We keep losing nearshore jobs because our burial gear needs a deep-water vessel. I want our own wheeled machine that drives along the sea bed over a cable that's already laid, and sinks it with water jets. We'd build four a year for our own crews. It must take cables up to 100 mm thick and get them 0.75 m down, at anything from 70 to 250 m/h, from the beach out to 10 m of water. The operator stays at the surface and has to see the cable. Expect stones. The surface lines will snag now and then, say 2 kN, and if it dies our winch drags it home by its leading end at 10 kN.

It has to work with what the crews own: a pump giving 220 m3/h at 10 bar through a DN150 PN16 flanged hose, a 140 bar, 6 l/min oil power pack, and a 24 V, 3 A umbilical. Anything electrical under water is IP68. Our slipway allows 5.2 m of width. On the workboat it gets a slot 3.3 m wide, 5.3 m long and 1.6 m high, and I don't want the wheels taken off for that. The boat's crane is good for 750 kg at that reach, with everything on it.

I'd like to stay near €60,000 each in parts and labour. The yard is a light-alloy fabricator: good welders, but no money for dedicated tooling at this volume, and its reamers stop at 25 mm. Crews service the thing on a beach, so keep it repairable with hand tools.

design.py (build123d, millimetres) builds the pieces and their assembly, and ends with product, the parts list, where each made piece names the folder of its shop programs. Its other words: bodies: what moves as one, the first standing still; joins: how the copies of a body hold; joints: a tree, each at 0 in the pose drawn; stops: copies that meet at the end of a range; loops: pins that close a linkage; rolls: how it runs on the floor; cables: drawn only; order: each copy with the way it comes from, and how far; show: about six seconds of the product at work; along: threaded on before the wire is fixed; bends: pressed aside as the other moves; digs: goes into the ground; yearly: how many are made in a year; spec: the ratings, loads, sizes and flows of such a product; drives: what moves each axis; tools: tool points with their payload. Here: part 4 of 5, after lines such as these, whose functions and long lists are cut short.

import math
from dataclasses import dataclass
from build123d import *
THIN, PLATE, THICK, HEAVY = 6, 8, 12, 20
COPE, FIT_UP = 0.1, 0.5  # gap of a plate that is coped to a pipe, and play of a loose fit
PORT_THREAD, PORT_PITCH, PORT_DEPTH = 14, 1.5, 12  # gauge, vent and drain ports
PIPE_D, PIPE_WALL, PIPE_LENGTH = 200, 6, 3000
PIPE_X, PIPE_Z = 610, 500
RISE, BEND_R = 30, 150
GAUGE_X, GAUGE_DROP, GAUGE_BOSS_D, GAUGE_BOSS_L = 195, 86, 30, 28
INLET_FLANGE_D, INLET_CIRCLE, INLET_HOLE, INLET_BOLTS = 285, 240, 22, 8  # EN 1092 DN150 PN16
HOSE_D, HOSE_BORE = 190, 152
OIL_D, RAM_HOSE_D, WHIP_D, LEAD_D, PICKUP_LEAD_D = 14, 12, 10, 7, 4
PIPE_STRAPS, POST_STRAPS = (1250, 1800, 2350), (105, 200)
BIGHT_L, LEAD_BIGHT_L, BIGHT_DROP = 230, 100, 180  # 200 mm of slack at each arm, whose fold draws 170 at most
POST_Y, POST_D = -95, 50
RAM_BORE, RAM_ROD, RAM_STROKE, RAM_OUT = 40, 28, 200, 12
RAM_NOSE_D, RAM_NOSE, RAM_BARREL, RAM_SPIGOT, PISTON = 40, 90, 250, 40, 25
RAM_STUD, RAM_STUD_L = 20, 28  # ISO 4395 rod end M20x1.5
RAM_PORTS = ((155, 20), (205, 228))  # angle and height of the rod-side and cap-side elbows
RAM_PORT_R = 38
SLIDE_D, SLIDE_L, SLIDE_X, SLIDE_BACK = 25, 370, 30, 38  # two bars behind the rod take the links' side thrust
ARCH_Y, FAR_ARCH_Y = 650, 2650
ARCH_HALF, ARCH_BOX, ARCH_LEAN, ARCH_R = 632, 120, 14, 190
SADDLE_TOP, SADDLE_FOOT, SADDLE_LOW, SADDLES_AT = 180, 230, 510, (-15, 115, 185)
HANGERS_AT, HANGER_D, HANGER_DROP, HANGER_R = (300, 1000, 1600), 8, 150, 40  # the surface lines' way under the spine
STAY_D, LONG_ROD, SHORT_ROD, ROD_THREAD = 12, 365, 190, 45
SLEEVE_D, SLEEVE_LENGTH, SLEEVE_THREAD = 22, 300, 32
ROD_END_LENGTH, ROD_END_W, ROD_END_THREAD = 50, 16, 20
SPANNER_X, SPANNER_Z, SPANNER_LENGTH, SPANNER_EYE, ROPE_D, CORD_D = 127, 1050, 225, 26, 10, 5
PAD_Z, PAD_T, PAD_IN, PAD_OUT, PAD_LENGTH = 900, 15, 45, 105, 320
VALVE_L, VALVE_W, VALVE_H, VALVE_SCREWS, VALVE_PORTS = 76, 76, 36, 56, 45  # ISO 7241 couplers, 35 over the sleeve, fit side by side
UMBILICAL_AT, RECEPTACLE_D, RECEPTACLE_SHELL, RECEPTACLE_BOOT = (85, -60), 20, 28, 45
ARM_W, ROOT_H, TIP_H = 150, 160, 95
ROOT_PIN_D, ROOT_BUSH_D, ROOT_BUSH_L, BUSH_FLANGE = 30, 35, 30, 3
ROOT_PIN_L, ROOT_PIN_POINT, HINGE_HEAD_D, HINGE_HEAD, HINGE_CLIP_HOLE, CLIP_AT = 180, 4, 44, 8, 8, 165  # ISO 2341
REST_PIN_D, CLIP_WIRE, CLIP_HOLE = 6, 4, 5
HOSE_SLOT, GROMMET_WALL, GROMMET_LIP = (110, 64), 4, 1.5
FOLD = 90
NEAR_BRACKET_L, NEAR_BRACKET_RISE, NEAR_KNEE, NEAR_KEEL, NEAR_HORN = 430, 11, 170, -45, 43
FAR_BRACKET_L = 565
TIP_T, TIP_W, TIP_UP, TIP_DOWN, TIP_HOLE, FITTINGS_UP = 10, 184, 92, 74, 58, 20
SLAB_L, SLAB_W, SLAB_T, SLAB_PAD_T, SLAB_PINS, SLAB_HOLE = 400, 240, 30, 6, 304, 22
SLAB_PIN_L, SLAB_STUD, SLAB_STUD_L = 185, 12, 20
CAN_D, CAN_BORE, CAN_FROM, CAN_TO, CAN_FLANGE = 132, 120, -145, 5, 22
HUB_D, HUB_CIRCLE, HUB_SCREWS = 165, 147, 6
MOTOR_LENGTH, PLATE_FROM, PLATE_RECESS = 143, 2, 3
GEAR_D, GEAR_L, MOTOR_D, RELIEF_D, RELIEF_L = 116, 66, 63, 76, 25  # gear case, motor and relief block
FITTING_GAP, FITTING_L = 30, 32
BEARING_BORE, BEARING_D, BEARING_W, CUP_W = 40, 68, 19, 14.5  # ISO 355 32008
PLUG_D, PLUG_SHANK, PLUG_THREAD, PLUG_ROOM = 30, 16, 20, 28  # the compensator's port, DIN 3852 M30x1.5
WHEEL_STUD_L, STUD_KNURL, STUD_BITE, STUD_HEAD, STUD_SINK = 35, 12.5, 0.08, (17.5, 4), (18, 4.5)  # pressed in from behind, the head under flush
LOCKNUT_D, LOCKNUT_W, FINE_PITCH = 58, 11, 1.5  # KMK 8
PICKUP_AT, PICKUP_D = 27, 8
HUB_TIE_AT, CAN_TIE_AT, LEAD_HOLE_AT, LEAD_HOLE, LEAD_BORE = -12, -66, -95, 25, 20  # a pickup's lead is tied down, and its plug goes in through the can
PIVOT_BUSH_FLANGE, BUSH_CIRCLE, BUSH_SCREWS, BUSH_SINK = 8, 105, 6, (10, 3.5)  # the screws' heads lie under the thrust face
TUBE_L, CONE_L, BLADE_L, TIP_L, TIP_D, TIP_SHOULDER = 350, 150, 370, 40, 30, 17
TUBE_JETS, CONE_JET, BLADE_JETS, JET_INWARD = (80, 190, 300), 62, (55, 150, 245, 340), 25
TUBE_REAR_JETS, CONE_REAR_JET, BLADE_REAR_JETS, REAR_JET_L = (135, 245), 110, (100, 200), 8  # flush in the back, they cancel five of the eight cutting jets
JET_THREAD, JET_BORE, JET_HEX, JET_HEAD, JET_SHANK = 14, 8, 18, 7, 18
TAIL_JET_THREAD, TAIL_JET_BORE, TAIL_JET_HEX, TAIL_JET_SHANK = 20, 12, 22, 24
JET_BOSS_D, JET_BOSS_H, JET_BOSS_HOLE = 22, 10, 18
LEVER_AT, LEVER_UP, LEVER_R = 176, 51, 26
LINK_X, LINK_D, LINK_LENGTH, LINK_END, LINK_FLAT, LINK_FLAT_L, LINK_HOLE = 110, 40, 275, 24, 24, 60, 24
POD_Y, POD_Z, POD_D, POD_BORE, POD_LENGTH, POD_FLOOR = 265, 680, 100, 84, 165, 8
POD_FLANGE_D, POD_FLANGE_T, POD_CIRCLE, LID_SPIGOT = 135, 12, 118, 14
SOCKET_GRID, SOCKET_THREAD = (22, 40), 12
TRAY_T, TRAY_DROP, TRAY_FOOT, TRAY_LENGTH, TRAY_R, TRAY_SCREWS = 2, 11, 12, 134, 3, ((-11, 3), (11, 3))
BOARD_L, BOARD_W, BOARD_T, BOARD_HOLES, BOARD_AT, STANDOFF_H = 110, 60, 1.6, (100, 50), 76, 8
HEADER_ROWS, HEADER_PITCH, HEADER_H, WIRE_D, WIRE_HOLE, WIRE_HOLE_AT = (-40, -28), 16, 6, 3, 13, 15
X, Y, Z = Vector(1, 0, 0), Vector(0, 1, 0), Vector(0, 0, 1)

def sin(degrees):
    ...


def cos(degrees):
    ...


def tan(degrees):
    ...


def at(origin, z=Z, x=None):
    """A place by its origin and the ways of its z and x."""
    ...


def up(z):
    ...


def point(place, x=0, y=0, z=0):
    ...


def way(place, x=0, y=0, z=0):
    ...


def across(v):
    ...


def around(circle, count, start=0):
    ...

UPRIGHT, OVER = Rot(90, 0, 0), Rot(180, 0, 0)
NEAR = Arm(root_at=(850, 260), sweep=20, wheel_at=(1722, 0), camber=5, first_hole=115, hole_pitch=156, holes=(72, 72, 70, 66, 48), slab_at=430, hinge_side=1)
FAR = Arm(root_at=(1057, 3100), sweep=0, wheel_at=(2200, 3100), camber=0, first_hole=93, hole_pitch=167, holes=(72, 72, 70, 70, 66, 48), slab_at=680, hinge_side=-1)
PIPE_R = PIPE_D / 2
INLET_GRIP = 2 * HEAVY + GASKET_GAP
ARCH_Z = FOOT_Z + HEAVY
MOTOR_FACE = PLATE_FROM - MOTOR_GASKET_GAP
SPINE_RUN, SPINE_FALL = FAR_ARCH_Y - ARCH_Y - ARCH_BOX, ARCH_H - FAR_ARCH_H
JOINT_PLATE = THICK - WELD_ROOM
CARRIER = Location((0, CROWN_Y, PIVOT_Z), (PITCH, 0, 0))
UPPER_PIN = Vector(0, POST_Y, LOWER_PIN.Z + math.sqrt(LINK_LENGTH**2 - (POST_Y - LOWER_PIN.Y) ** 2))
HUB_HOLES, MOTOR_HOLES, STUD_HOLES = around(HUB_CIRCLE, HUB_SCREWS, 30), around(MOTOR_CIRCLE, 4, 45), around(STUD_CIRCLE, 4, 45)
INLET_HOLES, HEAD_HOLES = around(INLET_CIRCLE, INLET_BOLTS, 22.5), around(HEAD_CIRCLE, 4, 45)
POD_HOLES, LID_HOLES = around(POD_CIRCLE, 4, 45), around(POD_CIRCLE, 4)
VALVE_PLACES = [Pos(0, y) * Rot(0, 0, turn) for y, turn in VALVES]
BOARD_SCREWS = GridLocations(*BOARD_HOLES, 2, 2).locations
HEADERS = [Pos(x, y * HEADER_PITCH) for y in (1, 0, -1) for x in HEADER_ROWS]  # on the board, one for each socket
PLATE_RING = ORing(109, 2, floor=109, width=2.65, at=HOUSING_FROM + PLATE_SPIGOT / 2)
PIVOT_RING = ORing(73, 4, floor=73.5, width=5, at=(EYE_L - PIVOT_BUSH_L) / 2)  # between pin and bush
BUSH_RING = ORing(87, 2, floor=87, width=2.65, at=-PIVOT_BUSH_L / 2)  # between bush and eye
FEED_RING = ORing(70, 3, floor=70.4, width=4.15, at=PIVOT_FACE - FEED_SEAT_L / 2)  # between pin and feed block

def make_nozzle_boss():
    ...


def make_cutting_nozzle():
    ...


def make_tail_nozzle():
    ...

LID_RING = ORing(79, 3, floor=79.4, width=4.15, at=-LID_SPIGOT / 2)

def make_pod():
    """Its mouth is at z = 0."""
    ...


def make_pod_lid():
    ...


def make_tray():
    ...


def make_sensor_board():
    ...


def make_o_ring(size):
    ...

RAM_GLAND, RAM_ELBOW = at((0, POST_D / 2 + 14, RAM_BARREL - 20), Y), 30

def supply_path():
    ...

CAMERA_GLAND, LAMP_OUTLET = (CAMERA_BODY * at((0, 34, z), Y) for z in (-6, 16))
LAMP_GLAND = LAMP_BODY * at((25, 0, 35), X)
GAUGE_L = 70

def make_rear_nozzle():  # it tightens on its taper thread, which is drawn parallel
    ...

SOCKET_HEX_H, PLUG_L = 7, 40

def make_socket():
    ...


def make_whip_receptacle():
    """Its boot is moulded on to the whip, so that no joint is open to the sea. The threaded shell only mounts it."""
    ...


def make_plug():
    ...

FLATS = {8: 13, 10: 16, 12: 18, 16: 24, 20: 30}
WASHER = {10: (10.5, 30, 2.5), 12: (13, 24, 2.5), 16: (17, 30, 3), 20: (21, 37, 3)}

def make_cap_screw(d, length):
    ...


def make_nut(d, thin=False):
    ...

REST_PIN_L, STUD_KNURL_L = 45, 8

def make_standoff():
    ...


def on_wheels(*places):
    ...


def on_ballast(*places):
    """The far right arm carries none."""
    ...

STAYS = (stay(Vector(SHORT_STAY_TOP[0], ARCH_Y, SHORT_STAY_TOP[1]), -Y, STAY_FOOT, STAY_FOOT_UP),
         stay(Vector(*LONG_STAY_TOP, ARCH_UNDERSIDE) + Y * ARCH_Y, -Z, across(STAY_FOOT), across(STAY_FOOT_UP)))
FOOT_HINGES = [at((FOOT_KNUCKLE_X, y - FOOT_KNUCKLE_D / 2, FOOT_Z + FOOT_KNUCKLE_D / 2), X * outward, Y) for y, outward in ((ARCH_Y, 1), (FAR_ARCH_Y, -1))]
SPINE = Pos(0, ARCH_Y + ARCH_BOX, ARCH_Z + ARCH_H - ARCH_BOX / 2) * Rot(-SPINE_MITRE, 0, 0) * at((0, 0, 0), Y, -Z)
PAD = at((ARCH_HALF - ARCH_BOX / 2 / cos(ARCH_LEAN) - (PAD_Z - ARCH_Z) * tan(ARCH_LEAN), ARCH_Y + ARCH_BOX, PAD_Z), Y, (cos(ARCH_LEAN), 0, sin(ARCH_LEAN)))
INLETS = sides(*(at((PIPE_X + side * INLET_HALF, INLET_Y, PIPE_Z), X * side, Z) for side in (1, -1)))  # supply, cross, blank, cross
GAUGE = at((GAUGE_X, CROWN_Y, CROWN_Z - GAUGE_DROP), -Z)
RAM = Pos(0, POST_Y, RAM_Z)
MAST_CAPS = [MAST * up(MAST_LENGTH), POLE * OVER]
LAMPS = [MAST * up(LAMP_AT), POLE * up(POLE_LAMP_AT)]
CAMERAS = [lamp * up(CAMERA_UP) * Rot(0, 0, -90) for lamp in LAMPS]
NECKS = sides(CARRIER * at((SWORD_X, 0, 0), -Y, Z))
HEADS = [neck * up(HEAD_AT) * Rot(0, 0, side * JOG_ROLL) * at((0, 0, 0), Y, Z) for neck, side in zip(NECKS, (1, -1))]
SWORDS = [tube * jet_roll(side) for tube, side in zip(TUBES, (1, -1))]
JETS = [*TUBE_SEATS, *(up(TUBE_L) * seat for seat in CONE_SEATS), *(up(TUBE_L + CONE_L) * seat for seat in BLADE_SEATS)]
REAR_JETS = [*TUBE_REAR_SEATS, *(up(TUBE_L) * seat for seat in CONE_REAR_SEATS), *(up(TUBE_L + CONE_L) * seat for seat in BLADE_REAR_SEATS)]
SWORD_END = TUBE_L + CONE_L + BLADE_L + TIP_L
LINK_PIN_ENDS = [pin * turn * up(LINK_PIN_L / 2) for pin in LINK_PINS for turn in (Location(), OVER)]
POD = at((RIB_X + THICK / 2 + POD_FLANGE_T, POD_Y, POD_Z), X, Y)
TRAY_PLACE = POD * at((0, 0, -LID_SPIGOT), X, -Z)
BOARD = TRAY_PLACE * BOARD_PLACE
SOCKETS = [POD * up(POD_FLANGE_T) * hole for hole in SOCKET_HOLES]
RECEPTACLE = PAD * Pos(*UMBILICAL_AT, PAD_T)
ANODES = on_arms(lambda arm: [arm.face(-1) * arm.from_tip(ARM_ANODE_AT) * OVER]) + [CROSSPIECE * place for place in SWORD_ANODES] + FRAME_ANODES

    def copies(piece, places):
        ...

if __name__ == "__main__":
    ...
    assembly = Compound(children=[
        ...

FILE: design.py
        *copies(make_nozzle_boss(), [sword * jet for sword in SWORDS for jet in JETS]),  # Nozzle boss
        *copies(make_cutting_nozzle(), [sword * jet * up(JET_BOSS_H) for sword in SWORDS for jet in JETS]),  # Cutting nozzle
        *copies(make_tail_nozzle(), [sword * up(SWORD_END) for sword in SWORDS]),  # Tail nozzle
        *copies(make_rear_nozzle(), [sword * jet for sword in SWORDS for jet in REAR_JETS]),  # Rear nozzle

        POD * make_pod(),  # Pod-1
        POD * make_pod_lid(),  # Pod lid-1
        POD * up(LID_RING.at) * make_o_ring(LID_RING),  # Lid O-ring-1
        *copies(make_cap_screw(6, 20), [POD * up(POD_FLANGE_T) * hole for hole in LID_HOLES]),  # Lid screw
        *copies(make_cap_screw(6, 35), [POD * up(POD_FLANGE_T) * hole for hole in POD_HOLES]),  # Pod screw
        TRAY_PLACE * make_tray(),  # Tray-1
        *copies(make_cap_screw(4, 10), [TRAY_PLACE * at((TRAY_T, y, z), X) for z, y in TRAY_SCREWS]),  # Tray screw

        *copies(make_standoff(), [BOARD * hole * up(-STANDOFF_H) for hole in BOARD_SCREWS]),  # Standoff
        BOARD * make_sensor_board(),  # Sensor board-1
        *copies(make_cap_screw(3, 6), [BOARD * hole * up(BOARD_T) for hole in BOARD_SCREWS]),  # Board screw
        *copies(make_socket(), SOCKETS),  # Socket
        *copies(make_plug(), [socket * up(SOCKET_HEX_H) for socket in SOCKETS]),  # Plug
        RECEPTACLE * make_whip_receptacle(),  # Whip receptacle-1
        RECEPTACLE * OVER * up(PAD_T) * make_nut(RECEPTACLE_D, thin=True),  # Receptacle nut-1
        RECEPTACLE * up(SOCKET_HEX_H) * make_plug(),  # Dummy plug-1
    ])

# ---------------------------------------------------------------- Pieces

MARINE, ALLOY, CAST, STAINLESS, STEEL, ACETAL = "aluminium 5083", "aluminium 6061-T6", "aluminium A356", "stainless steel 316", "mild steel S235", "acetal (POM)"
SHEET = "aluminium 5052-H32"
RED, GREEN, HOSE_RED, ANODISED = "#c9472f paint", "#1f9468 paint", "#b93c2c plastic", "dark grey anodised aluminium"


def made(material, finish, *names, **more):
    return {name: {"folder": name.lower().replace(" ", "_"), "material": material, "finish": finish, **more} for name in names}


def bought(name, finish="stainless steel", material=STAINLESS, **more):
    return {"bought": name, "finish": finish, "material": material, **more}


def thread(male, d, pitch, length, *places):
    """Threads that run from each place down its z."""
    return [{"male": male, "d": d, "pitch": pitch, "from": point(p), "to": point(p, z=-length)} for p in places or [Location()]]


MOTOR = "hydraulic gear motor: orbital motor 8 cm3, 140 bar, with 60 bar cross-port relief and cycloidal reducer 87:1, 1 inch 6B shaft, seawater coated"
CYLINDER = "stainless hydraulic cylinder 40/28 x 200, 160 bar, duplex rod, nose mount M40x1.5, with 4-20 mA position sensor"
SUPPLY_HOSE, CROSS_HOSE = (f"rubber water hose DN150 PN16, {ends}" for ends in ("0.63 m, with vulcanised flange and coupling", "0.88 m, with two vulcanised flanges"))
TAPER_ROLLER = "tapered roller bearing 32008, 40 x 68 x 19"
FACE_SEAL = "mechanical face seal 50 x 80 x 14, silicon carbide faces, 5 bar"
LOCK_NUT = "self-locking slotted nut KMK 8, M40x1.5"
PORT, PLUG_SLEEVE = thread(True, PORT_THREAD, PORT_PITCH, PORT_DEPTH), thread(False, 14, 1, 13, up(13))
O_RINGS = {"Hub O-ring": PLATE_RING, "Pivot O-ring": PIVOT_RING, "Bush O-ring": BUSH_RING, "Feed O-ring": FEED_RING, "Lid O-ring": LID_RING}

# Screws, studs and nuts are A4-80. Whatever goes into a tapped hole is set with locking sealant, which isn't drawn
STANDARD = {
    "Inlet bolt": "ISO4017 M20x70", "Inlet washer": "ISO7089 M20", "Inlet nut": "ISO7040 M20", "Anode bolt": "ISO4017 M8x30", "Bush screw": "ISO7380 M5x16",
    "Foot bolt": "ISO4017 M16x40", "Foot washer": "ISO7089 M12", "Foot nut": "ISO7040 M12", "Valve screw": "ISO4762 M8x50",
    "Stay bolt": "ISO4017 M12x45", "Stay nut": "ISO7040 M12", "Jam nut": "ISO4035 M12", "Set screw": "ISO4026 M8x10",
    "Motor screw": "ISO4762 M10x20", "Hub screw": "ISO4762 M8x55", "Wheel nut": "ISO7040 M12",
    "Mast bolt": "ISO4017 M8x60", "Mast nut": "ISO7040 M8", "Mast cap screw": "ISO4762 M6x20",
    "Keeper washer": "large washer ISO 7093, 10.5 x 30 x 2.5", "Keeper bolt": "ISO4017 M10x20", "Pivot screw": "ISO4762 M12x55",
    "Feed bolt": "ISO4017 M12x40", "Pin flange screw": "ISO4762 M8x30", "Slide screw": "ISO4762 M12x40",
    "Abutment screw": "ISO4762 M6x16", "Receptacle nut": "ISO4035 M20x1.5",
    "Crosspiece bolt": "ISO4017 M16x100", "Head bolt": "ISO4017 M16x70", "Head washer": "ISO7089 M16", "Head nut": "ISO7040 M16",
    "Lid screw": "ISO4762 M6x20", "Pod screw": "ISO4762 M6x35", "Tray screw": "ISO4762 M4x10", "Standoff": f"STANDOFF M3x{STANDOFF_H}", "Board screw": "ISO4762 M3x6"}

pieces = {
    **made(CAST, "aluminium", "Crown", "Elbow", "Inlet tee"),
    **made(MARINE, "aluminium", "Inlet flange", "Blank flange", "Cowl", "Rib", "Post plate", "Side gusset", "Back gusset"),
    **made(MARINE, "aluminium", "Near front cheek", "Near rear cheek", "Near bracket top", "Near bracket floor", "Bracket end", "Knuckle gusset", "Fold stop"),
    **made(MARINE, "aluminium", "Far front cheek", "Far rear cheek", "Far bracket top", "Far bracket floor", "Tow eye", "Saddle", "Pedestal top"),
    **made(MARINE, "aluminium", "Near arch face", "Near outer strap", "Near inner strap", "Far arch face", "Far outer strap", "Far inner strap"),
    **made(MARINE, "aluminium", "Arch foot", "Lift eye", "Lug", "Valve pad", "Spanner hook", "Sword flange", "Crosspiece", "Lever"),
    **made(MARINE, "aluminium", "Near front web", "Near rear web", "Near arm top", "Near arm floor", "Far web", "Far arm top", "Far arm floor", "Root plate", "Tip plate"),
    **made(MARINE, "aluminium", "Near bulkhead", "Far bulkhead", "Fold lug", "Trim eye", "Strain eye", "Line hanger"),
    **made(MARINE, "aluminium", "Pin strip", threads=thread(False, SLAB_STUD, 1.75, HEAVY, *(up(HEAVY) * p for p in around(SLAB_PINS, 2)))),
    **made(SHEET, "aluminium", "Tray"),
    **made(ALLOY, "aluminium", "Side pipe", "Port boss", "Post socket", "Brace", "Strut", "Pivot block", "Spine", "Mast", "Camera pole", "Motor can"),
    **made(ALLOY, "aluminium", "Hinge knuckle", "Lock knuckle", "Arm knuckle", "Foot knuckle"),
    **made(ALLOY, "aluminium", "Crosshead", "Link", "Neck"),
    **made(STAINLESS, "stainless steel", "Head flange", "Sword head", "Head gusset", "Right sword tube", "Left sword tube", "Sword cone", "Sword blade"),
    **made(ALLOY, ANODISED, "Motor plate", "Bearing housing", "Feed block", "Pod", "Pod lid"),
    **made(ALLOY, "black paint", "Down pipe"),
    **made(MARINE, "black paint", "Feed flange"),
    **made(ALLOY, GREEN, "Swivel eye"),
    **made(STAINLESS, "stainless steel", "Nozzle boss", threads=thread(False, JET_THREAD, FINE_PITCH, JET_SHANK, up(JET_BOSS_H))),
    **made(STAINLESS, "stainless steel", "Sword tip", threads=thread(False, TAIL_JET_THREAD, FINE_PITCH, TAIL_JET_SHANK, up(TIP_L))),
    **made(STAINLESS, "stainless steel", "Cutting nozzle", threads=thread(True, JET_THREAD, FINE_PITCH, JET_SHANK)),
    **made(STAINLESS, "stainless steel", "Tail nozzle", threads=thread(True, TAIL_JET_THREAD, FINE_PITCH, TAIL_JET_SHANK)),
    **made(STAINLESS, "stainless steel", "Foot pin", "Lock pin", "Link pin"),  # of cold-drawn bar, ASTM A276 condition B; listed as plain 316
    **made(STAINLESS, "stainless steel", "Right pivot pin", "Left pivot pin", "Pivot shim", "Slide bar", "Abutment", "Hinge grip", "Lock handle", "Bearing spacer", "Axle"),
    **made(STAINLESS, "stainless steel", "Slab pin", threads=thread(True, SLAB_STUD, 1.75, SLAB_STUD_L, up(-PLATE))),
    **made(STAINLESS, "stainless steel", "Long stay rod", threads=thread(True, STAY_D, 1.75, ROD_THREAD, OVER, up(LONG_ROD))),
    **made(STAINLESS, "stainless steel", "Short stay rod", threads=thread(True, STAY_D, 1.75, ROD_THREAD, OVER, up(SHORT_ROD))),
    **made(STAINLESS, "stainless steel", "Stay sleeve", threads=thread(False, STAY_D, 1.75, SLEEVE_THREAD, OVER, up(SLEEVE_LENGTH))),
    **made(ACETAL, "white plastic", "Root bush", "Pivot bush", "Link bush", "Slide bush", "Mast cap"),
    **made(STEEL, RED, "Slab", "Slab handle"),
    **made(STEEL, "#f2b01e paint", "Nozzle spanner"),
    **made("rubber EPDM", "black rubber", "Slab pad", "Head gasket", "Feed gasket", "Inlet gasket"),
    **made("FR4", "green plastic", "Sensor board"),
    "Tyre": bought("tubeless tyre 255/50-10", "black rubber", "rubber NR", grams=7500),
    "Rim": bought("aluminium wheel rim 10 x 8, 4 holes on 100", ANODISED, ALLOY, grams=3400),
    "Wheel stud": bought(f"headed press-in wheel stud M12x{WHEEL_STUD_L}, knurled for a {STUD_KNURL} hole", grams=38,
                         threads=thread(True, 12, 1.75, WHEEL_STUD_L - STUD_KNURL_L, up(-STUD_KNURL_L))),
    "Wheel motor": bought(MOTOR, "black paint", "cast iron", grams=6600, threads=thread(False, 10, 1.5, 18, *MOTOR_HOLES)),
    "Motor shaft": bought(MOTOR, "steel", "alloy steel 42CrMo4", grams=420),
    "Motor gasket": bought("fibre gasket 0.8 mm, SAE four-bolt flange", "grey plastic", "aramid fibre", grams=4),
    "Bearing cup": bought(f"cup of {TAPER_ROLLER}", "steel", "bearing steel 100Cr6", grams=90),
    "Bearing cone": bought(f"cone of {TAPER_ROLLER}", "steel", "bearing steel 100Cr6", grams=180),
    "Seal seat": bought(f"stationary seat, in its rubber cup, of {FACE_SEAL}", grams=45),
    "Axle seal": bought(f"sprung rotary half of {FACE_SEAL}", grams=70),
    "Seal bellows": bought(f"sprung rotary half of {FACE_SEAL}", "black rubber", "rubber NBR", grams=6),
    "Axle nut": bought(LOCK_NUT, "steel", "steel C45", grams=110, threads=thread(False, BEARING_BORE, FINE_PITCH, LOCKNUT_W, up(LOCKNUT_W))),
    "Ram nut": bought(f"stainless {LOCK_NUT}", grams=110, threads=thread(False, RAM_NOSE_D, FINE_PITCH, LOCKNUT_W, up(LOCKNUT_W))),
    "Ram barrel": bought(CYLINDER, grams=3100, threads=thread(True, RAM_NOSE_D, FINE_PITCH, 20, up(20 - RAM_NOSE))),
    "Ram rod": bought(CYLINDER, "chrome", grams=1750, threads=thread(True, RAM_STUD, FINE_PITCH, RAM_STUD_L)),
    "Counterbalance valve": bought("dual counterbalance valve G3/8, 250 bar, with two quick couplings", grams=1400),
    "Ram valve": bought("dual counterbalance valve G3/8, with port reliefs set and sealed at 140 bar, make-up checks and two quick couplings", grams=1400),
    "Supply hose": bought(SUPPLY_HOSE, HOSE_RED, "rubber EPDM", grams=7500),
    "Supply hose flange": bought(SUPPLY_HOSE, RED, ALLOY, grams=3000),
    "Cross hose": bought(CROSS_HOSE, HOSE_RED, "rubber EPDM", grams=10000),
    "Cross hose flange": bought(CROSS_HOSE, RED, ALLOY, grams=3000),
    "Rear nozzle": bought(f"jet insert with taper thread DIN 158 M14x1.5, bore {JET_BORE}, hexagon socket", grams=6,
                          threads=thread(True, JET_THREAD, FINE_PITCH, REAR_JET_L)),
    "Slot grommet": bought(f"oval rubber grommet {HOSE_SLOT[0]} x {HOSE_SLOT[1]}, for {JOINT_PLATE} mm plate", "black rubber", "rubber EPDM", grams=18),
    "Pipe strap": bought("hose strap 16 mm", "black plastic", "PA6", grams=14, flexible=True),
    "Post strap": bought("cable tie 9 mm", "black plastic", "PA6", grams=3, flexible=True),
    **{name: bought("cable tie 9 x 610 mm", "black plastic", "PA6", grams=7, flexible=True) for name in ("Hub tie", "Can tie")},
    "Lead grommet": bought(f"rubber grommet {LEAD_BORE} x {LEAD_HOLE}, for a 6 mm wall", "black rubber", "rubber EPDM", grams=3),
    "Air vent": bought("automatic air vent M14x1.5, 16 bar", "white plastic", grams=220, threads=PORT),
    "Drain plug": bought("hexagon sealing plug M14x1.5", grams=35, threads=PORT),
    "Oil plug": bought("hexagon sealing plug M8x1", grams=11, threads=thread(True, PICKUP_D, 1, 12)),
    "Hub compensator": bought("sprung diaphragm oil compensator M30x1.5, 10 cm3, 0.3 bar over ambient, relief at 1 bar, with O-ring", grams=230,
                              threads=thread(True, PLUG_D, FINE_PITCH, PLUG_SHANK)),
    "Pressure sensor": bought("submersible pressure sensor 16 bar, 24 V, 4-20 mA", "white plastic", grams=300, threads=PORT),
    "Wheel pickup": bought("potted magnetic pickup sensor M8x1, 5 V 10 mA, open collector, side outlet", grams=20, threads=thread(True, PICKUP_D, 1, 12)),
    "Camera": bought("underwater camera 24 V 3 W, 100 degree lens, balanced video output, lamp outlet, angled pole foot", "dark grey plastic", ALLOY, grams=320,
                     threads=thread(False, 8, 1.25, 14, at((POST_D / 2, 0, 0), -X))),
    "Lamp": bought("underwater LED lamp 24 V 10 W, angled pole foot", "black plastic", ALLOY, grams=200, threads=thread(False, 8, 1.25, 14, at((POST_D / 2, 0, 0), -X))),
    "Socket": bought("keyed wet-mate bulkhead connector, 8 pins 5 A, M12x1.5 with O-ring", grams=35,
                     threads=thread(True, SOCKET_THREAD, FINE_PITCH, PAD_T) + thread(True, 14, 1, 12, up(SOCKET_HEX_H + 12))),
    "Whip receptacle": bought("keyed wet-mate in-line receptacle, 8 pins 5 A, moulded on to its whip, M20x1.5 mounting shell", grams=110,
                              threads=thread(True, RECEPTACLE_D, FINE_PITCH, RECEPTACLE_SHELL) + thread(True, 14, 1, 12, up(SOCKET_HEX_H + 12))),
    "Plug": bought("keyed wet-mate cable plug, 8 pins 5 A, with locking sleeve", "black plastic", ACETAL, grams=20, threads=PLUG_SLEEVE),
    "Dummy plug": bought("wet-mate dummy plug with locking sleeve", "black plastic", ACETAL, grams=20, threads=PLUG_SLEEVE),
    "Anode": bought("zinc disc anode 70 mm", "zinc", "zinc", grams=450),
    "Knob": bought("ball knob DIN 319, 50 mm, with M12 steel bush", "white plastic", "PA6", grams=85, threads=thread(False, 12, 1.75, 24, up(24))),
    "Rod end": bought("rod end ISO 12240-4, 12 mm, female M12", grams=110, threads=thread(False, STAY_D, 1.75, ROD_END_THREAD + 4, at((ROD_END_LENGTH, 0, 0), X))),
    "Hinge pin": bought(f"clevis pin ISO 2341 B, {ROOT_PIN_D} x {ROOT_PIN_L}, cold-drawn", grams=1100),
    "Rest pin": bought(f"roll pin ISO 8752, {REST_PIN_D} x {REST_PIN_L}", grams=7),
    **{name: bought(f"R-clip {CLIP_WIRE} mm, long, for {ROOT_PIN_D} mm", grams=23, flexible=True) for name in ("Hinge clip", "Lock clip")},
    "Slab clip": bought(f"R-clip {CLIP_WIRE} mm", grams=16, flexible=True),
    **{name: bought(f"ORING {size.bore}x{size.cord}", "black rubber", "rubber NBR") for name, size in O_RINGS.items()},
    **{name: bought(size) for name, size in STANDARD.items()},
}


# ---------------------------------------------------------------- Bodies, joins and order


def of(piece, k, count=1):
    """The k-th set of so many copies of a piece."""
    return [f"{piece}-{k * count + i + 1}" for i in range(count)]


def one(piece, k=0):
    return f"{piece}-{k + 1}"


def join(how, first, *others):
    joins.extend([first, other, how] for other in others)


def put(what, come_from, travel):
    return {"put": [what] if isinstance(what, str) else list(what), "from": Vector(come_from).normalized(), "travel": travel}


def lead(what, *moves):
    return {"put": [what] if isinstance(what, str) else list(what), "path": list(moves)}


def first(*what):
    return {"put": list(what)}


def tied(what):
    return {"put": what, "in_place": "tied"}


def group(name, *steps):
    members[name] = [copy for step in steps for entry in step.get("put", ()) for copy in members.get(entry[1:], [entry])]
    return {"group": name, "steps": list(steps)}


joins, members, bodies, joints, stops, drives = [], {}, {"frame": []}, [], [], []
SIDES = (("right", X), ("left", -X))
ARM_NAMES = ("near right", "near left", "far right", "far left")
WHEELS = on_wheels()


def hand(k, v):
    """A point or way of the right side, on side k."""
    return across(Vector(v)) if k % 2 else Vector(v)


# The manifold is TIG welded and pressure tested first, and tested again after the last weld on it; all other welds are MIG, except where TIG is noted. The collars slide on before the tees and port bosses shut their way.
welding = [first("Crown-1")]
for k, (_, out) in enumerate(SIDES):
    pipe, flanges = one("Side pipe", k), of("Inlet flange", k, 2)
    join("weld", one("Elbow", k), "Crown-1", pipe)
    join("weld", one("Inlet tee", k), pipe, *flanges)
    join("weld", pipe, one("Port boss", k), one("Port boss", k + 2))
    welding += [put(one("Elbow", k), hand(k, (cos(RISE), 0, -sin(RISE))), 60), put(pipe, Y, 60), put(one("Near rear cheek", k), Y, PIPE_LENGTH),
                put([one("Far front cheek", k), one("Far rear cheek", k)], Y, 250), put(one("Inlet tee", k), Y, 60),
                put(flanges[0], out, 60), put(flanges[1], -out, 60), put(one("Port boss", k), Z, 40), put(one("Port boss", k + 2), -Z, 40)]
for pipe in of("Down pipe", 0, 2):
    join("weld", pipe, "Crown-1", "Feed flange-1")
welding += [put(of("Down pipe", 0, 2), -Z, 40), put("Feed flange-1", -Z, 40)]
for rib in of("Rib", 0, 2):
    join("weld", rib, "Crown-1", "Post plate-1")
join("weld", "Cowl-1", "Crown-1")
join("weld", "Post socket-1", "Post plate-1")
for name in ("Side gusset-1", "Side gusset-2", "Back gusset-1"):
    join("weld", name, "Post plate-1", "Post socket-1")
welding += [put(of("Rib", 0, 2), (0, 0.5, 0.85), 200), put("Cowl-1", -Y, 150), put("Post plate-1", Z, 60), put("Post socket-1", Z, 60),
            put(["Side gusset-1", "Side gusset-2", "Back gusset-1"], Z, 80)]

CLIP_PULL, LOCK_LIFT = 65, ROOT_PIN_L + 15
arm_steps, wheel_steps = [], []
for k, name in enumerate(ARM_NAMES):
    arm, end, s = (NEAR, FAR)[k // 2], ("Near", "Far")[k // 2], k % 2
    out, back, axle = hand(k, way(arm.root, x=1)), hand(k, way(arm.root, y=1)), way(WHEELS[k], z=1)
    hinge_way = back * arm.hinge_side

    # Root bracket and pedestal
    cheeks, plate = [one(f"{end} front cheek", s), one(f"{end} rear cheek", s)], one("Bracket end", k)
    top, floor = one(f"{end} bracket top", s), one(f"{end} bracket floor", s)
    knuckles, gussets, saddles = of("Hinge knuckle", k, 2) + of("Lock knuckle", k, 2), of("Knuckle gusset", k, 4), of("Saddle", k, len(SADDLES_AT))
    for cheek in cheeks:
        join("weld", cheek, one("Side pipe", s), top, floor, plate)
    join("weld", plate, top, floor, *knuckles)
    for i, copy in enumerate(gussets):
        join("weld", copy, knuckles[i], cheeks[::-arm.hinge_side][i // 2])
    join("weld", one("Fold stop", k), cheeks[arm.hinge_side > 0])
    for saddle in saddles:
        join("weld", saddle, one("Side pipe", s), one("Pedestal top", k))
    join("weld", one("Pedestal top", k), *of("Foot knuckle", k, 3)[::2])
    welding += [put(cheeks[0], -Z, 150)] if arm is NEAR else []
    welding += [put(top, out, 400), put(floor, -Z, 80), put(plate, out, 60), put(knuckles[:2], hinge_way, 50), put(knuckles[2:], -hinge_way, 50),
                put(gussets, -out, 20), put(one("Fold stop", k), hinge_way, 60),
                put(saddles, Z, 120), put(one("Pedestal top", k), Z, 60), put(of("Foot knuckle", k, 3)[::2], Z, 40)]

    # Arm
    webs = [one("Near front web", s), one("Near rear web", s)] if arm is NEAR else of("Far web", s, 2)
    top, floor, root, tip, can = one(f"{end} arm top", s), one(f"{end} arm floor", s), one("Root plate", k), one("Tip plate", k), one("Motor can", k)
    eyes, gussets, bushes, pins = of("Arm knuckle", k, 2), of("Knuckle gusset", k + 4, 4), of("Root bush", k, 4), [one("Hinge pin", k), one("Lock pin", k)]
    for web in webs:
        join("weld", web, top, floor, root, tip)
    join("weld", one(f"{end} bulkhead", s), *webs, top, floor)
    join("weld", root, top, floor, *eyes)
    for i, copy in enumerate(gussets):
        join("weld", copy, eyes[i // 2], webs[::-arm.hinge_side][i // 2])
    join("weld", tip, top, floor, can)
    join("weld", top, one("Pin strip", k))
    join("weld", one("Fold lug", k), webs[arm.hinge_side > 0])
    grommets, grip = of("Slot grommet", k, 2), of("Hinge grip", k) if arm is NEAR else []
    join("snap", grommets[0], plate)
    join("snap", grommets[1], root)
    join("weld", pins[0], *grip)
    join("weld", pins[1], one("Lock handle", k))
    join("clamp", one("Hinge clip", k), pins[0])
    for i in (0, 1):
        join("press", eyes[i], *bushes[2 * i:2 * i + 2])
    join("press", pins[1], one("Rest pin", k))
    arm_steps += [
        group(f"{name} arm", first(top), put([one("Pin strip", k), one(f"{end} bulkhead", s)], -Z, 40), put(webs[0], -back, 40), put(webs[1], back, 40), put(floor, -Z, 60),
              put(root, -out, 40), put(tip, axle, 40), put(can, axle, 40), put(eyes[0], hinge_way, 50), put(eyes[1], -hinge_way, 50), put(gussets, out, 20),
              put(one("Fold lug", k), hinge_way, 30), put(bushes[::2], Z, 80), put(bushes[1::2], -Z, 80), put(grommets[1], -out, 20)),
        put(grommets[0], out, 20), put(one("Abutment", k), out, 20), put(of("Abutment screw", k, 2), out, 25), put(f"@{name} arm", out, 80),
        *(group(f"{name} hinge pin", first(pins[0]), put(copy, Z, 20)) for copy in grip), put(f"@{name} hinge pin" if grip else pins[0], Z, ROOT_PIN_L + 15),
        group(f"{name} lock pin", first(pins[1]), put(one("Lock handle", k), Z, 20), put(one("Rest pin", k), out, 50)), put(f"@{name} lock pin", Z, LOCK_LIFT),
        put(of("Set screw", k, 2), hinge_way, 60), put(one("Hinge clip", k), -out, CLIP_PULL), put(one("Lock clip", k), out * arm.hinge_side, CLIP_PULL)]

    # Wheel cartridge and wheel. The hoses are drawn out through the can and screwed to the motor before the cartridge goes in.
    housing, cups, cones, shaft = one("Bearing housing", k), of("Bearing cup", k, 2), of("Bearing cone", k, 2), one("Axle", k)
    join("press", housing, *cups, one("Seal seat", k))
    join("press", shaft, cones[1], one("Seal bellows", k), *of("Wheel stud", k, 4))
    join("press", one("Tyre", k), one("Rim", k))  # levered over the rim's lip and seated by its pressure
    lining, ties = (of("Lead grommet", k), [one("Hub tie", k), one("Can tie", k)]) if arm is NEAR else ([], [])
    join("snap", can, *lining)
    join("tie", can, *ties)
    wheel_steps += [
        group(f"{name} motor", first(one("Wheel motor", k), one("Motor shaft", k)), put(one("Motor gasket", k), axle, 60), put(one("Motor plate", k), axle, 60),
              put(of("Motor screw", k, 4), axle, 50), put(one("Hub O-ring", k), axle, 40)),
        group(f"{name} axle", first(shaft), put(of("Wheel stud", k, 4), -axle, 45), put([one("Axle seal", k), one("Seal bellows", k)], -axle, 90),
              put(cones[1], -axle, 70), put(one("Bearing spacer", k), -axle, 50)),
        group(f"{name} cartridge", first(housing), put(cups[0], -axle, 50), put(cups[1], axle, 40), put(one("Seal seat", k), axle, 20), put(f"@{name} axle", axle, 90),
              put(cones[0], -axle, 50), put(one("Axle nut", k), -axle, 30), put(one("Hub compensator", k), axle, 45),
              put(f"@{name} motor", -axle, 50), put(one("Oil plug", k), way(WHEELS[k], x=-1), 60),
              put(one("Wheel pickup", k) if arm is NEAR else one("Oil plug", k + 2), way(WHEELS[k], x=1), 60)),
        *(put(copy, way(WHEELS[k], x=1), 30) for copy in lining), put(f"@{name} cartridge", axle, 200), put(of("Hub screw", k, HUB_SCREWS), axle, 150),
        *(tied([copy]) for copy in ties),
        group(f"{name} wheel", first(one("Rim", k)), put(one("Tyre", k), axle, 260)), put(f"@{name} wheel", axle, 280), put(of("Wheel nut", k, 4), axle, 40)]

    turning = [*members[f"{name} axle"], cones[0], one("Axle nut", k), one("Hub compensator", k), one("Motor shaft", k), *of("Wheel nut", k, 4),
               *members[f"{name} wheel"]]
    bodies[f"{name} arm"] = members[f"{name} arm"] + [copy for copy in members[f"{name} cartridge"] if copy not in turning] + of("Hub screw", k, HUB_SCREWS)
    bodies[f"{name} arm"] += [one("Anode", k), one("Anode bolt", k), *lining, *ties]
    bodies[f"{name} wheel"] = turning
    bodies[f"{name} lock"] = members[f"{name} lock pin"]
    bodies[f"{name} clip"] = [one("Lock clip", k)]
    # An arm is folded for transport while the frame hangs from its lift eye or stands on trestles, and its lock pin then pins the fold lug to the stop.
    unclipped = {f"{name} clip": CLIP_PULL}
    joints += [
        {"name": f"{name} lock", "type": "slide", "on": "frame", "moves": f"{name} lock", "at": hand(k, arm.pins[1].position), "axis": Z,
         "range": [0, LOCK_LIFT], "after": unclipped, "loose": True},
        {"name": f"{name} clip", "type": "slide", "on": "frame", "moves": f"{name} clip", "at": hand(k, point(arm.pins[1], z=ROOT_H / 2 - CLIP_AT)),
         "axis": out * arm.hinge_side, "range": [0, CLIP_PULL], "loose": True},
        {"name": f"{name} fold", "type": "hinge", "on": "frame", "moves": f"{name} arm", "at": hand(k, arm.pins[0].position), "axis": out.cross(hinge_way),
         "range": [0, FOLD], "after": {**unclipped, f"{name} lock": LOCK_LIFT}, "holds_by": [pins[1], bushes[2]]},
        {"name": f"{name} wheel", "type": "hinge", "on": f"{name} arm", "moves": f"{name} wheel", "at": WHEELS[k].position, "axis": axle * (1 if s else -1)}]
    stops += [{"joint": f"{name} fold", "at": 0, "between": [root, one("Abutment", k)]},
              {"joint": f"{name} fold", "at": FOLD, "between": [webs[arm.hinge_side > 0], one("Fold stop", k)]}]
    # 8 cm3 through 87:1 at 64% gives 300 N m at a drop of 43 bar, and 420 at the relief's 60. 0.6 to 3 rpm, 60 to 290 m an hour, is 50 to 260 at the motor.
    drives += [{"joint": f"{name} wheel", "by": [one("Wheel motor", k), one("Motor shaft", k)], "rated": 300, "peak": 420, "speed": 18, "brake": False}]

for k, (_, out) in enumerate(SIDES):
    join("weld", one("Pivot block", k), one("Brace", k), one("Strut", k))
    join("weld", one("Brace", k), one("Near front cheek", k))
    join("weld", one("Strut", k), one("Elbow", k))
    join("weld", one("Tow eye", k), one("Far rear cheek", k))
    welding += [put(one("Brace", k), -Z, 100), put(one("Strut", k), -Z, 60), put(one("Pivot block", k), -Z, 120), put(one("Tow eye", k), Y, 40)]

arch_steps = []
for i, end in enumerate(("Near", "Far")):
    faces, straps, feet = of(f"{end} arch face", 0, 2), [f"{end} outer strap-1", f"{end} inner strap-1"], of("Arch foot", i, 2)
    knuckles = of("Foot knuckle", i, 6)[1::3]
    for face in faces:
        join("weld", face, *straps, *feet)
    for foot, knuckle in zip(feet, knuckles):
        join("weld", foot, *straps, knuckle)
    arch_steps += [group(f"{end.lower()} arch", first(faces[1]), put(straps, -Y, 40), put(faces[0], -Y, 40), put(feet, -Z, 40), put(knuckles, -Y, 40))]
join("weld", "Spine-1", "Near arch face-2", "Far arch face-1", "Lift eye-1", "Trim eye-1", *of("Line hanger", 0, len(HANGERS_AT)))
join("weld", "Far arch face-2", "Strain eye-1")
join("weld", "Far inner strap-1", "Camera pole-1")
join("weld", "Near arch face-1", "Lug-1")
join("weld", "Near inner strap-1", "Lug-3", "Spanner hook-1")
join("weld", "Near arch face-2", "Valve pad-1")
join("weld", "Lug-2", "Near bracket top-1")
join("weld", "Lug-4", "Near bracket top-2")
welding += [put(["Lug-2", "Lug-4"], Z, 60)]
arch_steps += [
    group("gantry", first("@near arch"), put("Lug-1", -Y, 40), put(["Lug-3", "Spanner hook-1"], -Z, 40), put("Valve pad-1", Y, 40), put("Spine-1", Y, 40),
          put("Trim eye-1", way(SPINE, z=1), SPINE_RUN), put("Lift eye-1", Z, 40), put(of("Line hanger", 0, len(HANGERS_AT)), -Z, 70), put("@far arch", Y, 40),
          put("Strain eye-1", Y, 40), put("Camera pole-1", -Z, 40)),
    put("@gantry", Z, 100), put(of("Foot bolt", 0, 8), Z, 45)]
for k, name in enumerate(ARM_NAMES):
    out = hand(k, way(FOOT_HINGES[k // 2], z=1))
    arch_steps += [put(one("Foot pin", k), -out, 220), put(one("Knob", k), -out, 30), put(one("Foot washer", k), out, 40), put(one("Foot nut", k), out, 40)]
for k, (name, _) in enumerate(SIDES):
    bolts, rods = [way(eye, z=1) for eye in STAYS[k].eyes], of(("Short stay rod", "Long stay rod")[k], 0, 2)
    screwing, bolting = [first(one("Stay sleeve", k))], []
    for i in (0, 1):
        n, along = 2 * k + i, way(STAYS[k].line, z=2 * i - 1)
        screwing += [
            group(f"stay rod {n + 1}", first(rods[i]), put(one("Jam nut", n), -along, 40), put(one("Jam nut", n + 4), along, 35), put(one("Rod end", n), along, 30)),
            put(f"@stay rod {n + 1}", along, 40)]
        bolting += [put(one("Stay bolt", n), bolts[i], 50), put(one("Stay nut", n), -bolts[i], 22)]
    arch_steps += [group(f"{name} stay", *screwing), put(f"@{name} stay", bolts[0] + bolts[1], 30), *bolting]

join("weld", "Crosspiece-1", "Lever-1", "Lever-2")
join("press", "Crosshead-1", *of("Slide bush", 0, 2))
join("snap", "Crosshead-1", *of("Slide bush", 0, 2))
# The rod is turned into the crosshead; the slide bars then go up through the feed flange and the bushes.
sword_steps = [put(["Ram barrel-1", "Ram rod-1"], Z, 160), put("Ram nut-1", -Z, 70),
               group("crosshead", first("Crosshead-1"), put(of("Slide bush", 0, 2), Z, 100)), lead("@crosshead", Z * -40, Y * -100),
               put(of("Slide bar", 0, 2), -Z, SLIDE_L), put(of("Slide screw", 0, 2), Z, 45), put("Mast-1", Z, 50), put("Mast cap-1", Z, 30),
               put("Mast cap screw-1", Y, 30), put("Mast bolt-1", Y, 70), put("Mast nut-1", -Y, 20),
               put("Camera-1", -Y, 30), put("Mast bolt-2", Y, 70), put("Lamp-1", X, 30), put("Mast bolt-3", -X, 70), put("Pressure sensor-1", -Z, 30)]
bodies["swords"] = ["Crosspiece-1", *of("Lever", 0, 2), "Link pin-1", *of("Keeper washer", 0, 2), *of("Keeper bolt", 0, 2), *of("Crosspiece bolt", 0, 4),
                    *of("Head bolt", 0, 4), *of("Head washer", 0, 8), *of("Head nut", 0, 8), *of("Head gasket", 0, 2), *of("Anode", 2, 2), *of("Anode bolt", 2, 2)]
AHEAD, SWORD_UP = way(CARRIER, y=-1), way(CARRIER, z=1)


def pinning(i):
    """A link pin and its two keepers."""
    return [put(one("Link pin", i), X, 260), *(put(of(piece, i, 2)[k], out, 25) for k, (_, out) in enumerate(SIDES) for piece in ("Keeper washer", "Keeper bolt"))]


# The sword carrier is built on a trestle, round the feed block, and jacked up into the frame.
yoke, feed = [first("Crosspiece-1"), put(of("Lever", 0, 2), -AHEAD, 30)], [first("Feed block-1")]
for k, (name, out) in enumerate(SIDES):
    bushes, rings = of("Pivot bush", k, 2), of("Pivot O-ring", k, 2)
    join("press", one("Link", k), *of("Link bush", k, 2))
    join("weld", one("Neck", k), one("Swivel eye", k), one("Sword flange", k))
    join("press", one("Swivel eye", k), *bushes)
    yoke += [put(one("Anode", k + 4), -AHEAD, 80), put(one("Anode bolt", k + 4), -AHEAD, 35),
             group(f"{name} link", first(one("Link", k)), put(of("Link bush", k, 2), out, 30)), put(f"@{name} link", -AHEAD, 80)]
    feed += [
        group(f"{name} pin", first(f"{name.title()} pivot pin-1"), put(rings[1], out, 170), put(rings[0], out, 80), put(one("Feed O-ring", k), -out, 20)),
        put(f"@{name} pin", out, 30), put(of("Pin flange screw", k, 4), out, 220),
        *(group(f"{name} bush {i + 1}", first(bushes[i]), put(of("Bush O-ring", k, 2)[i], out * (2 * i - 1), 20)) for i in (0, 1)),
        group(f"{name} eye", first(one("Swivel eye", k)), put(one("Neck", k), AHEAD, 30), put(one("Sword flange", k), AHEAD, 30),
              put(f"@{name} bush 1", out, 40), put(f"@{name} bush 2", -out, 40),
              put(of("Bush screw", 2 * k, BUSH_SCREWS), out, 25), put(of("Bush screw", 2 * k + 1, BUSH_SCREWS), -out, 25))]
carrier = [*feed, put("@right eye", X, 180), group("yoke", *yoke, *pinning(0)), put("@yoke", -X, 100), put("@left eye", -X, 180)]
for k, (name, out) in enumerate(SIDES):
    chain = [one("Head flange", k), one("Sword head", k), f"{name.title()} sword tube-1", *(one(piece, k) for piece in ("Sword cone", "Sword blade", "Sword tip"))]
    along = way(SWORDS[k], z=1)
    for a, b in zip(chain, chain[1:]):
        join("weld", a, b)
    join("weld", one("Head gusset", k), *chain[:2])
    for copy, tube in zip(of("Nozzle boss", k, len(JETS)), [chain[2]] * len(TUBE_JETS) + [chain[3]] + [chain[4]] * len(BLADE_JETS)):
        join("weld", copy, tube)
    carrier += [
        group(f"{name} sword", first(chain[0]), *(put(copy, along, 30) for copy in chain[1:]), put(one("Head gusset", k), way(HEADS[k], y=1), 100),
              put(one("Tail nozzle", k), along, 20), *(put(copy, way(SWORDS[k] * jet, z=1), 20) for copy, jet in zip(of("Rear nozzle", k, len(REAR_JETS)), REAR_JETS)),
              *(put(copy, way(SWORDS[k] * jet, z=1), 20) for piece in ("Nozzle boss", "Cutting nozzle") for copy, jet in zip(of(piece, k, len(JETS)), JETS))),
        put(one("Head gasket", k), AHEAD, 30), put(f"@{name} sword", AHEAD, 30),
        *(lead(copy, AHEAD * -105, SWORD_UP * math.copysign(150, hole.position.X)) for copy, hole in zip(of("Crosspiece bolt", k, 2) + of("Head bolt", k, 2), HEAD_HOLES)),
        *(lead(copy, AHEAD * lift, hand(k, way(NECKS[0] * hole, x=1)) * 150) for piece, lift in (("Head washer", 30), ("Head nut", 27))
          for copy, hole in zip(of(piece, k, 4), HEAD_HOLES))]
    bodies["swords"] += members[f"{name} eye"] + members[f"{name} sword"]
sword_steps += [group("carrier", *carrier, put(["Feed gasket-1", *of("Pivot shim", 0, 2)], Z, 80)), put("@carrier", -Z, 500), put(of("Feed bolt", 0, 4), Z, 45),
                put(of("Pivot screw", 0, 4), -Z, 70), *pinning(1)]
bodies["links"] = members["right link"] + members["left link"]
bodies["crosshead"] = ["Ram rod-1", *members["crosshead"], "Link pin-2", *of("Keeper washer", 1, 2), *of("Keeper bolt", 1, 2)]


def ram_travel(pitch):
    """How far the crosshead stands under its drawn place with the swords at that angle to the bed."""
    pin = point(Location(CARRIER.position, (pitch, 0, 0)), 0, -LEVER_AT, LEVER_UP)
    return UPPER_PIN.Z - pin.Z - math.sqrt(LINK_LENGTH**2 - (POST_Y - pin.Y) ** 2)


joints += [
    {"name": "tool height", "type": "slide", "on": "frame", "moves": "crosshead", "at": UPPER_PIN, "axis": -Z, "range": [-RAM_OUT, RAM_STROKE - RAM_OUT]},
    {"name": "sword pitch", "type": "hinge", "on": "frame", "moves": "swords", "at": CARRIER.position, "axis": X},
    {"name": "link", "type": "hinge", "on": "crosshead", "moves": "links", "at": UPPER_PIN, "axis": X}]
stops += [{"joint": "tool height", "at": end, "between": ["Ram rod-1", "Ram barrel-1"]} for end in (-RAM_OUT, RAM_STROKE - RAM_OUT)]
# The 40 mm bore pushes 12.5 kN at 100 bar and 17.5 at the relief's 140; the rod side lifts half as much. The brake is the counterbalance valve
RAM_PUSH = 12500
drives += [{"joint": "tool height", "by": ["Ram barrel-1", "Ram rod-1"], "rated": RAM_PUSH, "peak": 17500, "speed": 20, "brake": True}]

join("press", "Tray-1", *of("Standoff", 0, 4))
join("rests", "Nozzle spanner-1", "Spanner hook-1")
join("tie", "Ram barrel-1", *of("Post strap", 0, 2))

fitting_out = [
    group("chassis", first("Tray-1"), put(of("Standoff", 0, 4), -Z, 15)),
    group("pod", first("Pod lid-1"), put("Lid O-ring-1", -X, 20), put(of("Socket", 0, 6), X, 25), put("@chassis", -X, 20), put(of("Tray screw", 0, 2), -X, 15),
          put("Sensor board-1", Z, 40), put(of("Board screw", 0, 4), Z, 15), put("Pod-1", -X, 170), put(of("Lid screw", 0, 4), X, 30)),
    put("@pod", X, 180), put(of("Pod screw", 0, 4), X, 45), put(of("Plug", 0, 6), X, 20),
    put("Whip receptacle-1", Y, 80), put("Receptacle nut-1", -Y, 70), put("Dummy plug-1", Y, 20),
    put("Mast cap-2", -Z, 30), put("Mast cap screw-2", way(MAST_CAPS[1], y=1), 30),
    put("Camera-2", Y, 30), put("Mast bolt-4", -Y, 70), put("Lamp-2", -X, 30), put("Mast bolt-5", X, 70),
    put(["Ram valve-1", *of("Counterbalance valve", 0, 2)], Y, 30), put(of("Valve screw", 0, 6), Y, 100),
    put(of("Inlet gasket", 0, 4), Z, 300), put(["Cross hose-1", *of("Cross hose flange", 0, 2)], Z, 300), put(["Supply hose-1", "Supply hose flange-1"], X, 40),
    put("Blank flange-1", -X, 20),
    put(of("Air vent", 0, 2), Z, 20), put(of("Drain plug", 0, 2), -Z, 20)]
for k, inlet in enumerate(INLETS):
    out = way(inlet, z=1)
    fitting_out += [lead([copy for copy, hole in zip(of(piece, k, INLET_BOLTS), INLET_HOLES) if side * hole.position.X > 0], out * lift, Z * side * 200)
                    for piece, lift in (("Inlet bolt", 72), ("Inlet washer", -32), ("Inlet nut", -28)) for side in (1, -1)]
for k, anode in enumerate(ANODES):
    if one("Anode", k) not in members["yoke"]:
        fitting_out += [put(one("Anode", k), way(anode, z=1), 20), put(one("Anode bolt", k), way(anode, z=1), 35)]
for k in range(len(SIDES)):
    join("tie", one("Side pipe", k), *of("Pipe strap", k, len(PIPE_STRAPS)))
fitting_out += [tied(of("Pipe strap", 0, 6) + of("Post strap", 0, 2)), lead("Nozzle spanner-1", Z * 4, Vector(0, 50, 33), Y * 100)]

for k, (name, seat) in enumerate(zip(("near right", "near left", "far left"), on_ballast(Location()))):
    lift, out, slabs, clips = way(seat, z=1), way(seat, x=1), of("Slab", k, 2), of("Slab clip", k, 2)
    fitting_out += [put(of("Slab pin", k, 2), lift, 40), put(one("Slab pad", k), lift, SLAB_PIN_L + 5)]
    bodies[f"{name} arm"] += [*of("Slab pin", k, 2), one("Slab pad", k), *slabs, *of("Slab handle", k, 4), *clips]
    for i, slab in enumerate(slabs):
        handles = of("Slab handle", 2 * k + i, 2)
        join("weld", slab, *handles)
        join("rests", slab, slabs[0] if i else one("Slab pad", k))
        fitting_out += [group(f"{name} slab {i + 1}", first(slab), put(handles[0], out, 20), put(handles[1], -out, 20)), put(f"@{name} slab {i + 1}", lift, SLAB_PIN_L)]
    for clip, pin in zip(clips, of("Slab pin", k, 2)):
        join("clamp", clip, pin)
    fitting_out += [put(clips[0], -out, 45), put(clips[1], out, 45)]

# ---------------------------------------------------------------- Hoses and leads
# Water: 10 bar, 220 m3/h from the surface pump, by the supply hose and both side pipes to the crown, the feed block, the pivot pins and the swords.
#   An 8 mm jet pushes 95 N and a tail jet 215 N. At 60 degrees that leaves 0.25 kN of drag and 0.65 kN of lift, against 4.2 kN of weight in water.
# Oil: 140 bar, 6 l/min from the surface power pack, whose three flow-regulated spool valves (left wheels, right wheels, ram) plug into the
#   quick couplings of the three valves on the pad. The stop button there halts both pumps, and these valves then shut the oil into every drive.
#   Wheel motors: the two of a side are in series on one valve, 2.1 l/min and 60 bar each at most, by three 14 mm hoses. Ram: two 12 mm hoses.
#   The ram valve's port reliefs open at 140 bar, also with the oil shut in, and the swords ride up over a stone: at 60 degrees that takes 2.2 kN of drag
#   at a tip. The oil goes to the rod side by a make-up check, and the rest up the line, which the ram's spool leaves open to the tank when centred.
# The surface lines pull on the strain eye by their cable grips; from there they lie slack in the line hangers, and so reach the valve pad.
# 24 V, 3 A at the surface; 1.2 A of it run by the umbilical, which takes the dummy plug's place, and the whip to J1 of the sensor board (fuse F1, 2 A).
#   Umbilical and whip have four twisted pairs: supply, RS-485 and two of video. TVS array D3 clamps the RS-485 pair beside J1.
# 5 V, 0.5 A from the board's converter; 3.3 V, 0.1 A from that, for processor, inclinometer, compass and RS-485 driver.
#   Pressure sensor: 4-20 mA input J2. Ram position sensor: 4-20 mA input J3; each loop has a resetting fuse.
#   Wheel pickups, right and left: pulse inputs J4, by two 4 mm leads from one plug. Their 5 V passes resetting fuse F4 and 22 ohms, so a short draws 0.2 A at most.
#   Cameras: J5 on the mast and J6 ahead, each with a balanced video pair to the umbilical. Lamps: by their cameras' outlets, switched by Q1. These have 7 mm leads.
# The ropes' knots, and the ties that bundle the leads, aren't drawn


def run(d, finish, *legs):
    """A hose or lead. A leg is a body and the corners on it, which are rounded to at least 4.5 diameters where the straights allow."""
    corners = [(body, Vector(corner)) for body, *spots in legs for corner in spots]
    straights = [b - a for (_, a), (_, b) in zip(corners, corners[1:])]
    turns = [0, *(tan(a.get_angle(b) / 2) + 0.02 for a, b in zip(straights, straights[1:])), 0]
    radii = [straight.length / (before + after) for straight, before, after in zip(straights, turns, turns[1:])]
    cuts = [0, *(min(a * turn, b * turn, d * max(4.5 * turn, 12 - 12 * turn)) for turn, a, b in zip(turns[1:], radii, radii[1:])), 0]
    through = []
    for (body, start), (next_body, end), straight, before, after in zip(corners, corners[1:], straights, cuts, cuts[1:]):
        along = straight.normalized()
        ends = [[body, start + along * before, along], [next_body, end - along * after, along]]
        through += ends if straight.length - before - after > 1 else [ends[not after]]
    return {"d": d, "finish": finish, "through": through}


def port(place, length):
    """The mouth of a fitting, and a corner so far out from it."""
    return [place.position, point(place, z=length)]


def valve_port(valve, side, length):
    return port(PAD * up(PAD_T) * VALVE_PLACES[valve] * at((VALVE_L / 2 + FITTING_L, side * VALVE_PORTS / 2, VALVE_H / 2), X), length)


def pod_port(k, length):
    return port(SOCKETS[k] * up(SOCKET_HEX_H + PLUG_L), length)


def into_arm(k, lane, bight, *onward):
    """A bight hangs before the root bracket; from there under the side pipe and through the grommets of the root joint. Folding the arm draws the bight in."""
    arm, length = ((NEAR, NEAR_BRACKET_L), (FAR, FAR_BRACKET_L))[k // 2]
    mouth, span = point(arm.root, -length - 85 + lane * arm.hinge_side, lane, -15), Y * bight * arm.hinge_side
    bracket = [mouth + span, mouth + span * 0.7 - Z * BIGHT_DROP, mouth - Z * BIGHT_DROP, mouth, point(arm.root, -150, lane, -15)]
    return ("frame", *(hand(k, p) for p in bracket)), (f"{ARM_NAMES[k]} arm", *(hand(k, p) for p in (point(arm.face(0), 200, lane), *onward)))


def to_motor(k, side):
    lane = side * FITTING_GAP / 2
    return into_arm(k, lane, BIGHT_L, *reversed(port((NEAR, FAR)[k // 2].wheel * at((FITTINGS_UP, -lane, MOTOR_FACE - MOTOR_LENGTH - FITTING_L), -Z), 50)))


def to_pickup(k, *way_there):
    """Through the arm and the tip plate, past the motor, out by the can's grommet, and under both ties."""
    mouth, corner = (spot + Z * (1 - 2 * k) * PICKUP_LEAD_D / 2 for spot in pod_port(2, 70 - 20 * k))
    lift = (PICKUP_LEAD_D + FIT_UP) / 2
    motor, can, hub, step = RELIEF_D / 2 + PICKUP_LEAD_D, CAN_D / 2 + lift, HUB_D / 2 + lift, CAN_TO - CAN_FLANGE
    corners = [(motor + 20, CAN_FROM - 90), (motor, CAN_FROM - 30), (motor, LEAD_HOLE_AT - 14), (can + 2 * GROMMET_LIP, LEAD_HOLE_AT), (can, CAN_TIE_AT - 6),
               (can, step - 29), (hub, step - 9), (hub, PICKUP_AT - 6)]
    return run(PICKUP_LEAD_D, RUBBER, ("frame", mouth, corner, *way_there, hand(k, (380, 340, 460))),
               *into_arm(k, 35, -LEAD_BIGHT_L, *(point(NEAR.wheel, r, 0, z) for r, z in corners)))


def backward(legs):
    return [(body, *reversed(spots)) for body, *spots in reversed(legs)]


def along_pipe(k, level):
    return "frame", *(hand(k, (PIPE_X - PIPE_R - (OIL_D + 1) / 2, y, PIPE_Z + level * OIL_D / 2)) for y in (PIPE_STRAPS[0] - 150, PIPE_STRAPS[-1] + 180))


def over_mast(x, y, lift):
    """From the post's left, over its top and down to the arch's right leg."""
    return [(x, y, 1410), (80, y + 25, 1404 + lift / 2), (215, 150, 1245 + lift), (375, 400, 1070 + lift), (515, 515, 1000 + lift)]


def bond_tag(end):
    """A lead that leaves a keeper bolt's head toward the crown."""
    return port(LINK_PIN_ENDS[end] * at((FLATS[10] / 2, 0, WASHER[10][2] + PICKUP_LEAD_D / 2), X), 25)


def hitch(z):
    """A turn of rope round the far arch's right leg, from its inner rear corner."""
    outer, off = ARCH_HALF - (z - ARCH_Z) * tan(ARCH_LEAN), 20
    inner, front, back = outer - ARCH_BOX / cos(ARCH_LEAN) - off, FAR_ARCH_Y - off, FAR_ARCH_Y + ARCH_BOX + off
    return [Vector(x, y, z) for x, y in ((inner, back), (outer + off, back), (outer + off, front), (inner, front))]


HOSE_END = INLETS[0] * up(INLET_GRIP) * at(supply_path() @ 1, supply_path() % 1, Y)
RAM_ELBOWS = [point(RAM * Rot(0, 0, angle), RAM_PORT_R, 0, height + RAM_ELBOW) for angle, height in RAM_PORTS]
TETHER = ((SPANNER_X + SPANNER_EYE * sin(35), SPANNER_Z + SPANNER_EYE * cos(35)), (190, 1130), (395, 1115))
HOSE_TIE = ((500, 640, 1068), (466, 480, 1060), (462, 430, 1030), (465, 440, 985), (462, 505, 995), (476, 560, 1060), (494, 640, 1068))
ROPE_TAIL = ((455, 2790, 590), (495, 2790, 500), (450, 2790, 430), (395, 2790, 490))
ROPE_LOOP = ((1035, 3090, 645), (1015, 3090, 735), (1130, 3120, 735), (1135, 3185, 608))
RUBBER, TEAL = "black rubber", "#1d7f86 plastic"
FROM_VALVES = (
    ([*valve_port(2, 1, 90), (360, 780, 560)], [*valve_port(2, -1, 55), (420, 850, 620), (480, 1000, 540)]),
    ([*valve_port(1, -1, 85), (250, 803, 760), (-40, 803, 715), (-380, 803, 780), (-390, 790, 560)],
     [*valve_port(1, 1, 90), (235, 820, 772), (-40, 820, 722), (-440, 820, 795), (-480, 980, 600)]))

cables = []
for k, (to_near, to_far) in enumerate(FROM_VALVES):
    cables += [run(OIL_D, RUBBER, ("frame", *to_near), *to_motor(k, -1)),
               run(OIL_D, RUBBER, *backward(to_motor(k, 1)), ("frame", hand(k, (440, 800, 480))), along_pipe(k, -1), *to_motor(k + 2, -1)),
               run(OIL_D, RUBBER, ("frame", *to_far), along_pipe(k, 1), *to_motor(k + 2, 1))]
for elbow, side in zip(RAM_ELBOWS, (1, -1)):
    mouth, corner = valve_port(0, side, 62)
    cables += [run(RAM_HOSE_D, RUBBER, ("frame", elbow, *over_mast(elbow.X, elbow.Y, 8 - side * 11), corner - Y * 185, corner, mouth))]
cables += [
    run(WHIP_D, RUBBER, ("frame", *pod_port(4, 60), (192, 310, 815), (-50, 150, 862), (-75, POST_Y, 880), (-36, POST_Y, 950), *over_mast(-36, POST_Y, -18),
        *reversed(port(RECEPTACLE * OVER * up(RECEPTACLE_SHELL + RECEPTACLE_BOOT), 100)))),
    run(LEAD_D, RUBBER, ("frame", *pod_port(0, 35), (GAUGE_X, 230, 520), *reversed(port(GAUGE * up(GAUGE_L), 28)))),
    run(LEAD_D, RUBBER, ("frame", *pod_port(1, 28), (160, 243, 800), (70, 60, 860), (0, POST_Y + 65, 945), *reversed(port(RAM * RAM_GLAND, 26)))),
    run(LEAD_D, RUBBER, ("frame", *pod_port(3, 28), (160, 265, 800), (16, 105, 872), (16, POST_Y + 32, 920), (16, POST_Y + 32, 1125),
        *(point(SPINE, HANGER_DROP - (HANGER_D + LEAD_D + FIT_UP) / 2, 0, z) for z in (HANGERS_AT[0] - 120, HANGERS_AT[-1] + 120)),
        *reversed(port(CAMERAS[1] * CAMERA_GLAND, 96)))),
    run(LEAD_D, RUBBER, ("frame", *pod_port(5, 28), (160, 287, 800), (22, 140, 858), (26, POST_Y + 26, 905), (26, POST_Y + 26, 1130), (90, POST_Y + 26, 1190),
        *reversed(port(CAMERAS[0] * CAMERA_GLAND, 56)))),
    *(run(LEAD_D, RUBBER, ("frame", *port(camera * LAMP_OUTLET, 70), *reversed(port(lamp * LAMP_GLAND, 31)))) for camera, lamp in zip(CAMERAS, LAMPS)),
    to_pickup(0),
    to_pickup(1, (182, POD_Y, 585), (-200, POD_Y + 35, 570)),
    # The bonding strap, under the right keeper bolts, by which the swords' anodes guard the crosshead too
    run(PICKUP_LEAD_D, RUBBER, ("swords", *bond_tag(0)), ("crosshead", *reversed(bond_tag(2)))),
    # The tie that hangs the hoses on the right stay's lug
    run(CORD_D, RUBBER, ("frame", *HOSE_TIE)),
    # The spanner's tether
    run(CORD_D, "#1f9468 plastic", ("frame", *((x, ARCH_Y + ARCH_BOX / 2, z) for x, z in TETHER))),
    # The lashing across the far arch, and the rope that takes the pull off the supply hose
    run(ROPE_D, TEAL, ("frame", *map(across, hitch(745)), (0, FAR_ARCH_Y - 20, 715), *reversed(hitch(745)), *ROPE_TAIL)),
    run(ROPE_D, TEAL, ("frame", *hitch(765)[2:], *hitch(765)[:2], (900, 2950, 690), (1250, 3300, 560), point(HOSE_END, 0, -HOSE_D / 2 - ROPE_D, -20))),
    run(ROPE_D, TEAL, ("frame", *ROPE_LOOP)),
]
for socket, header in zip(SOCKETS, HEADERS):  # each socket's pigtail; the lower ones rise through the tray
    mouth, low = BOARD * header * up(BOARD_T + HEADER_H), socket.position.Z < POD_Z
    turn = point(socket, z=-POD_FLANGE_T - LID_SPIGOT - WIRE_HOLE_AT)
    above = point(mouth, z=10 if low else turn.Z - mouth.position.Z)
    cables += [run(WIRE_D, "grey plastic", ("frame", point(socket, z=-PAD_T), turn, *[(turn.X, turn.Y, above.Z)] * low, above, mouth.position))]
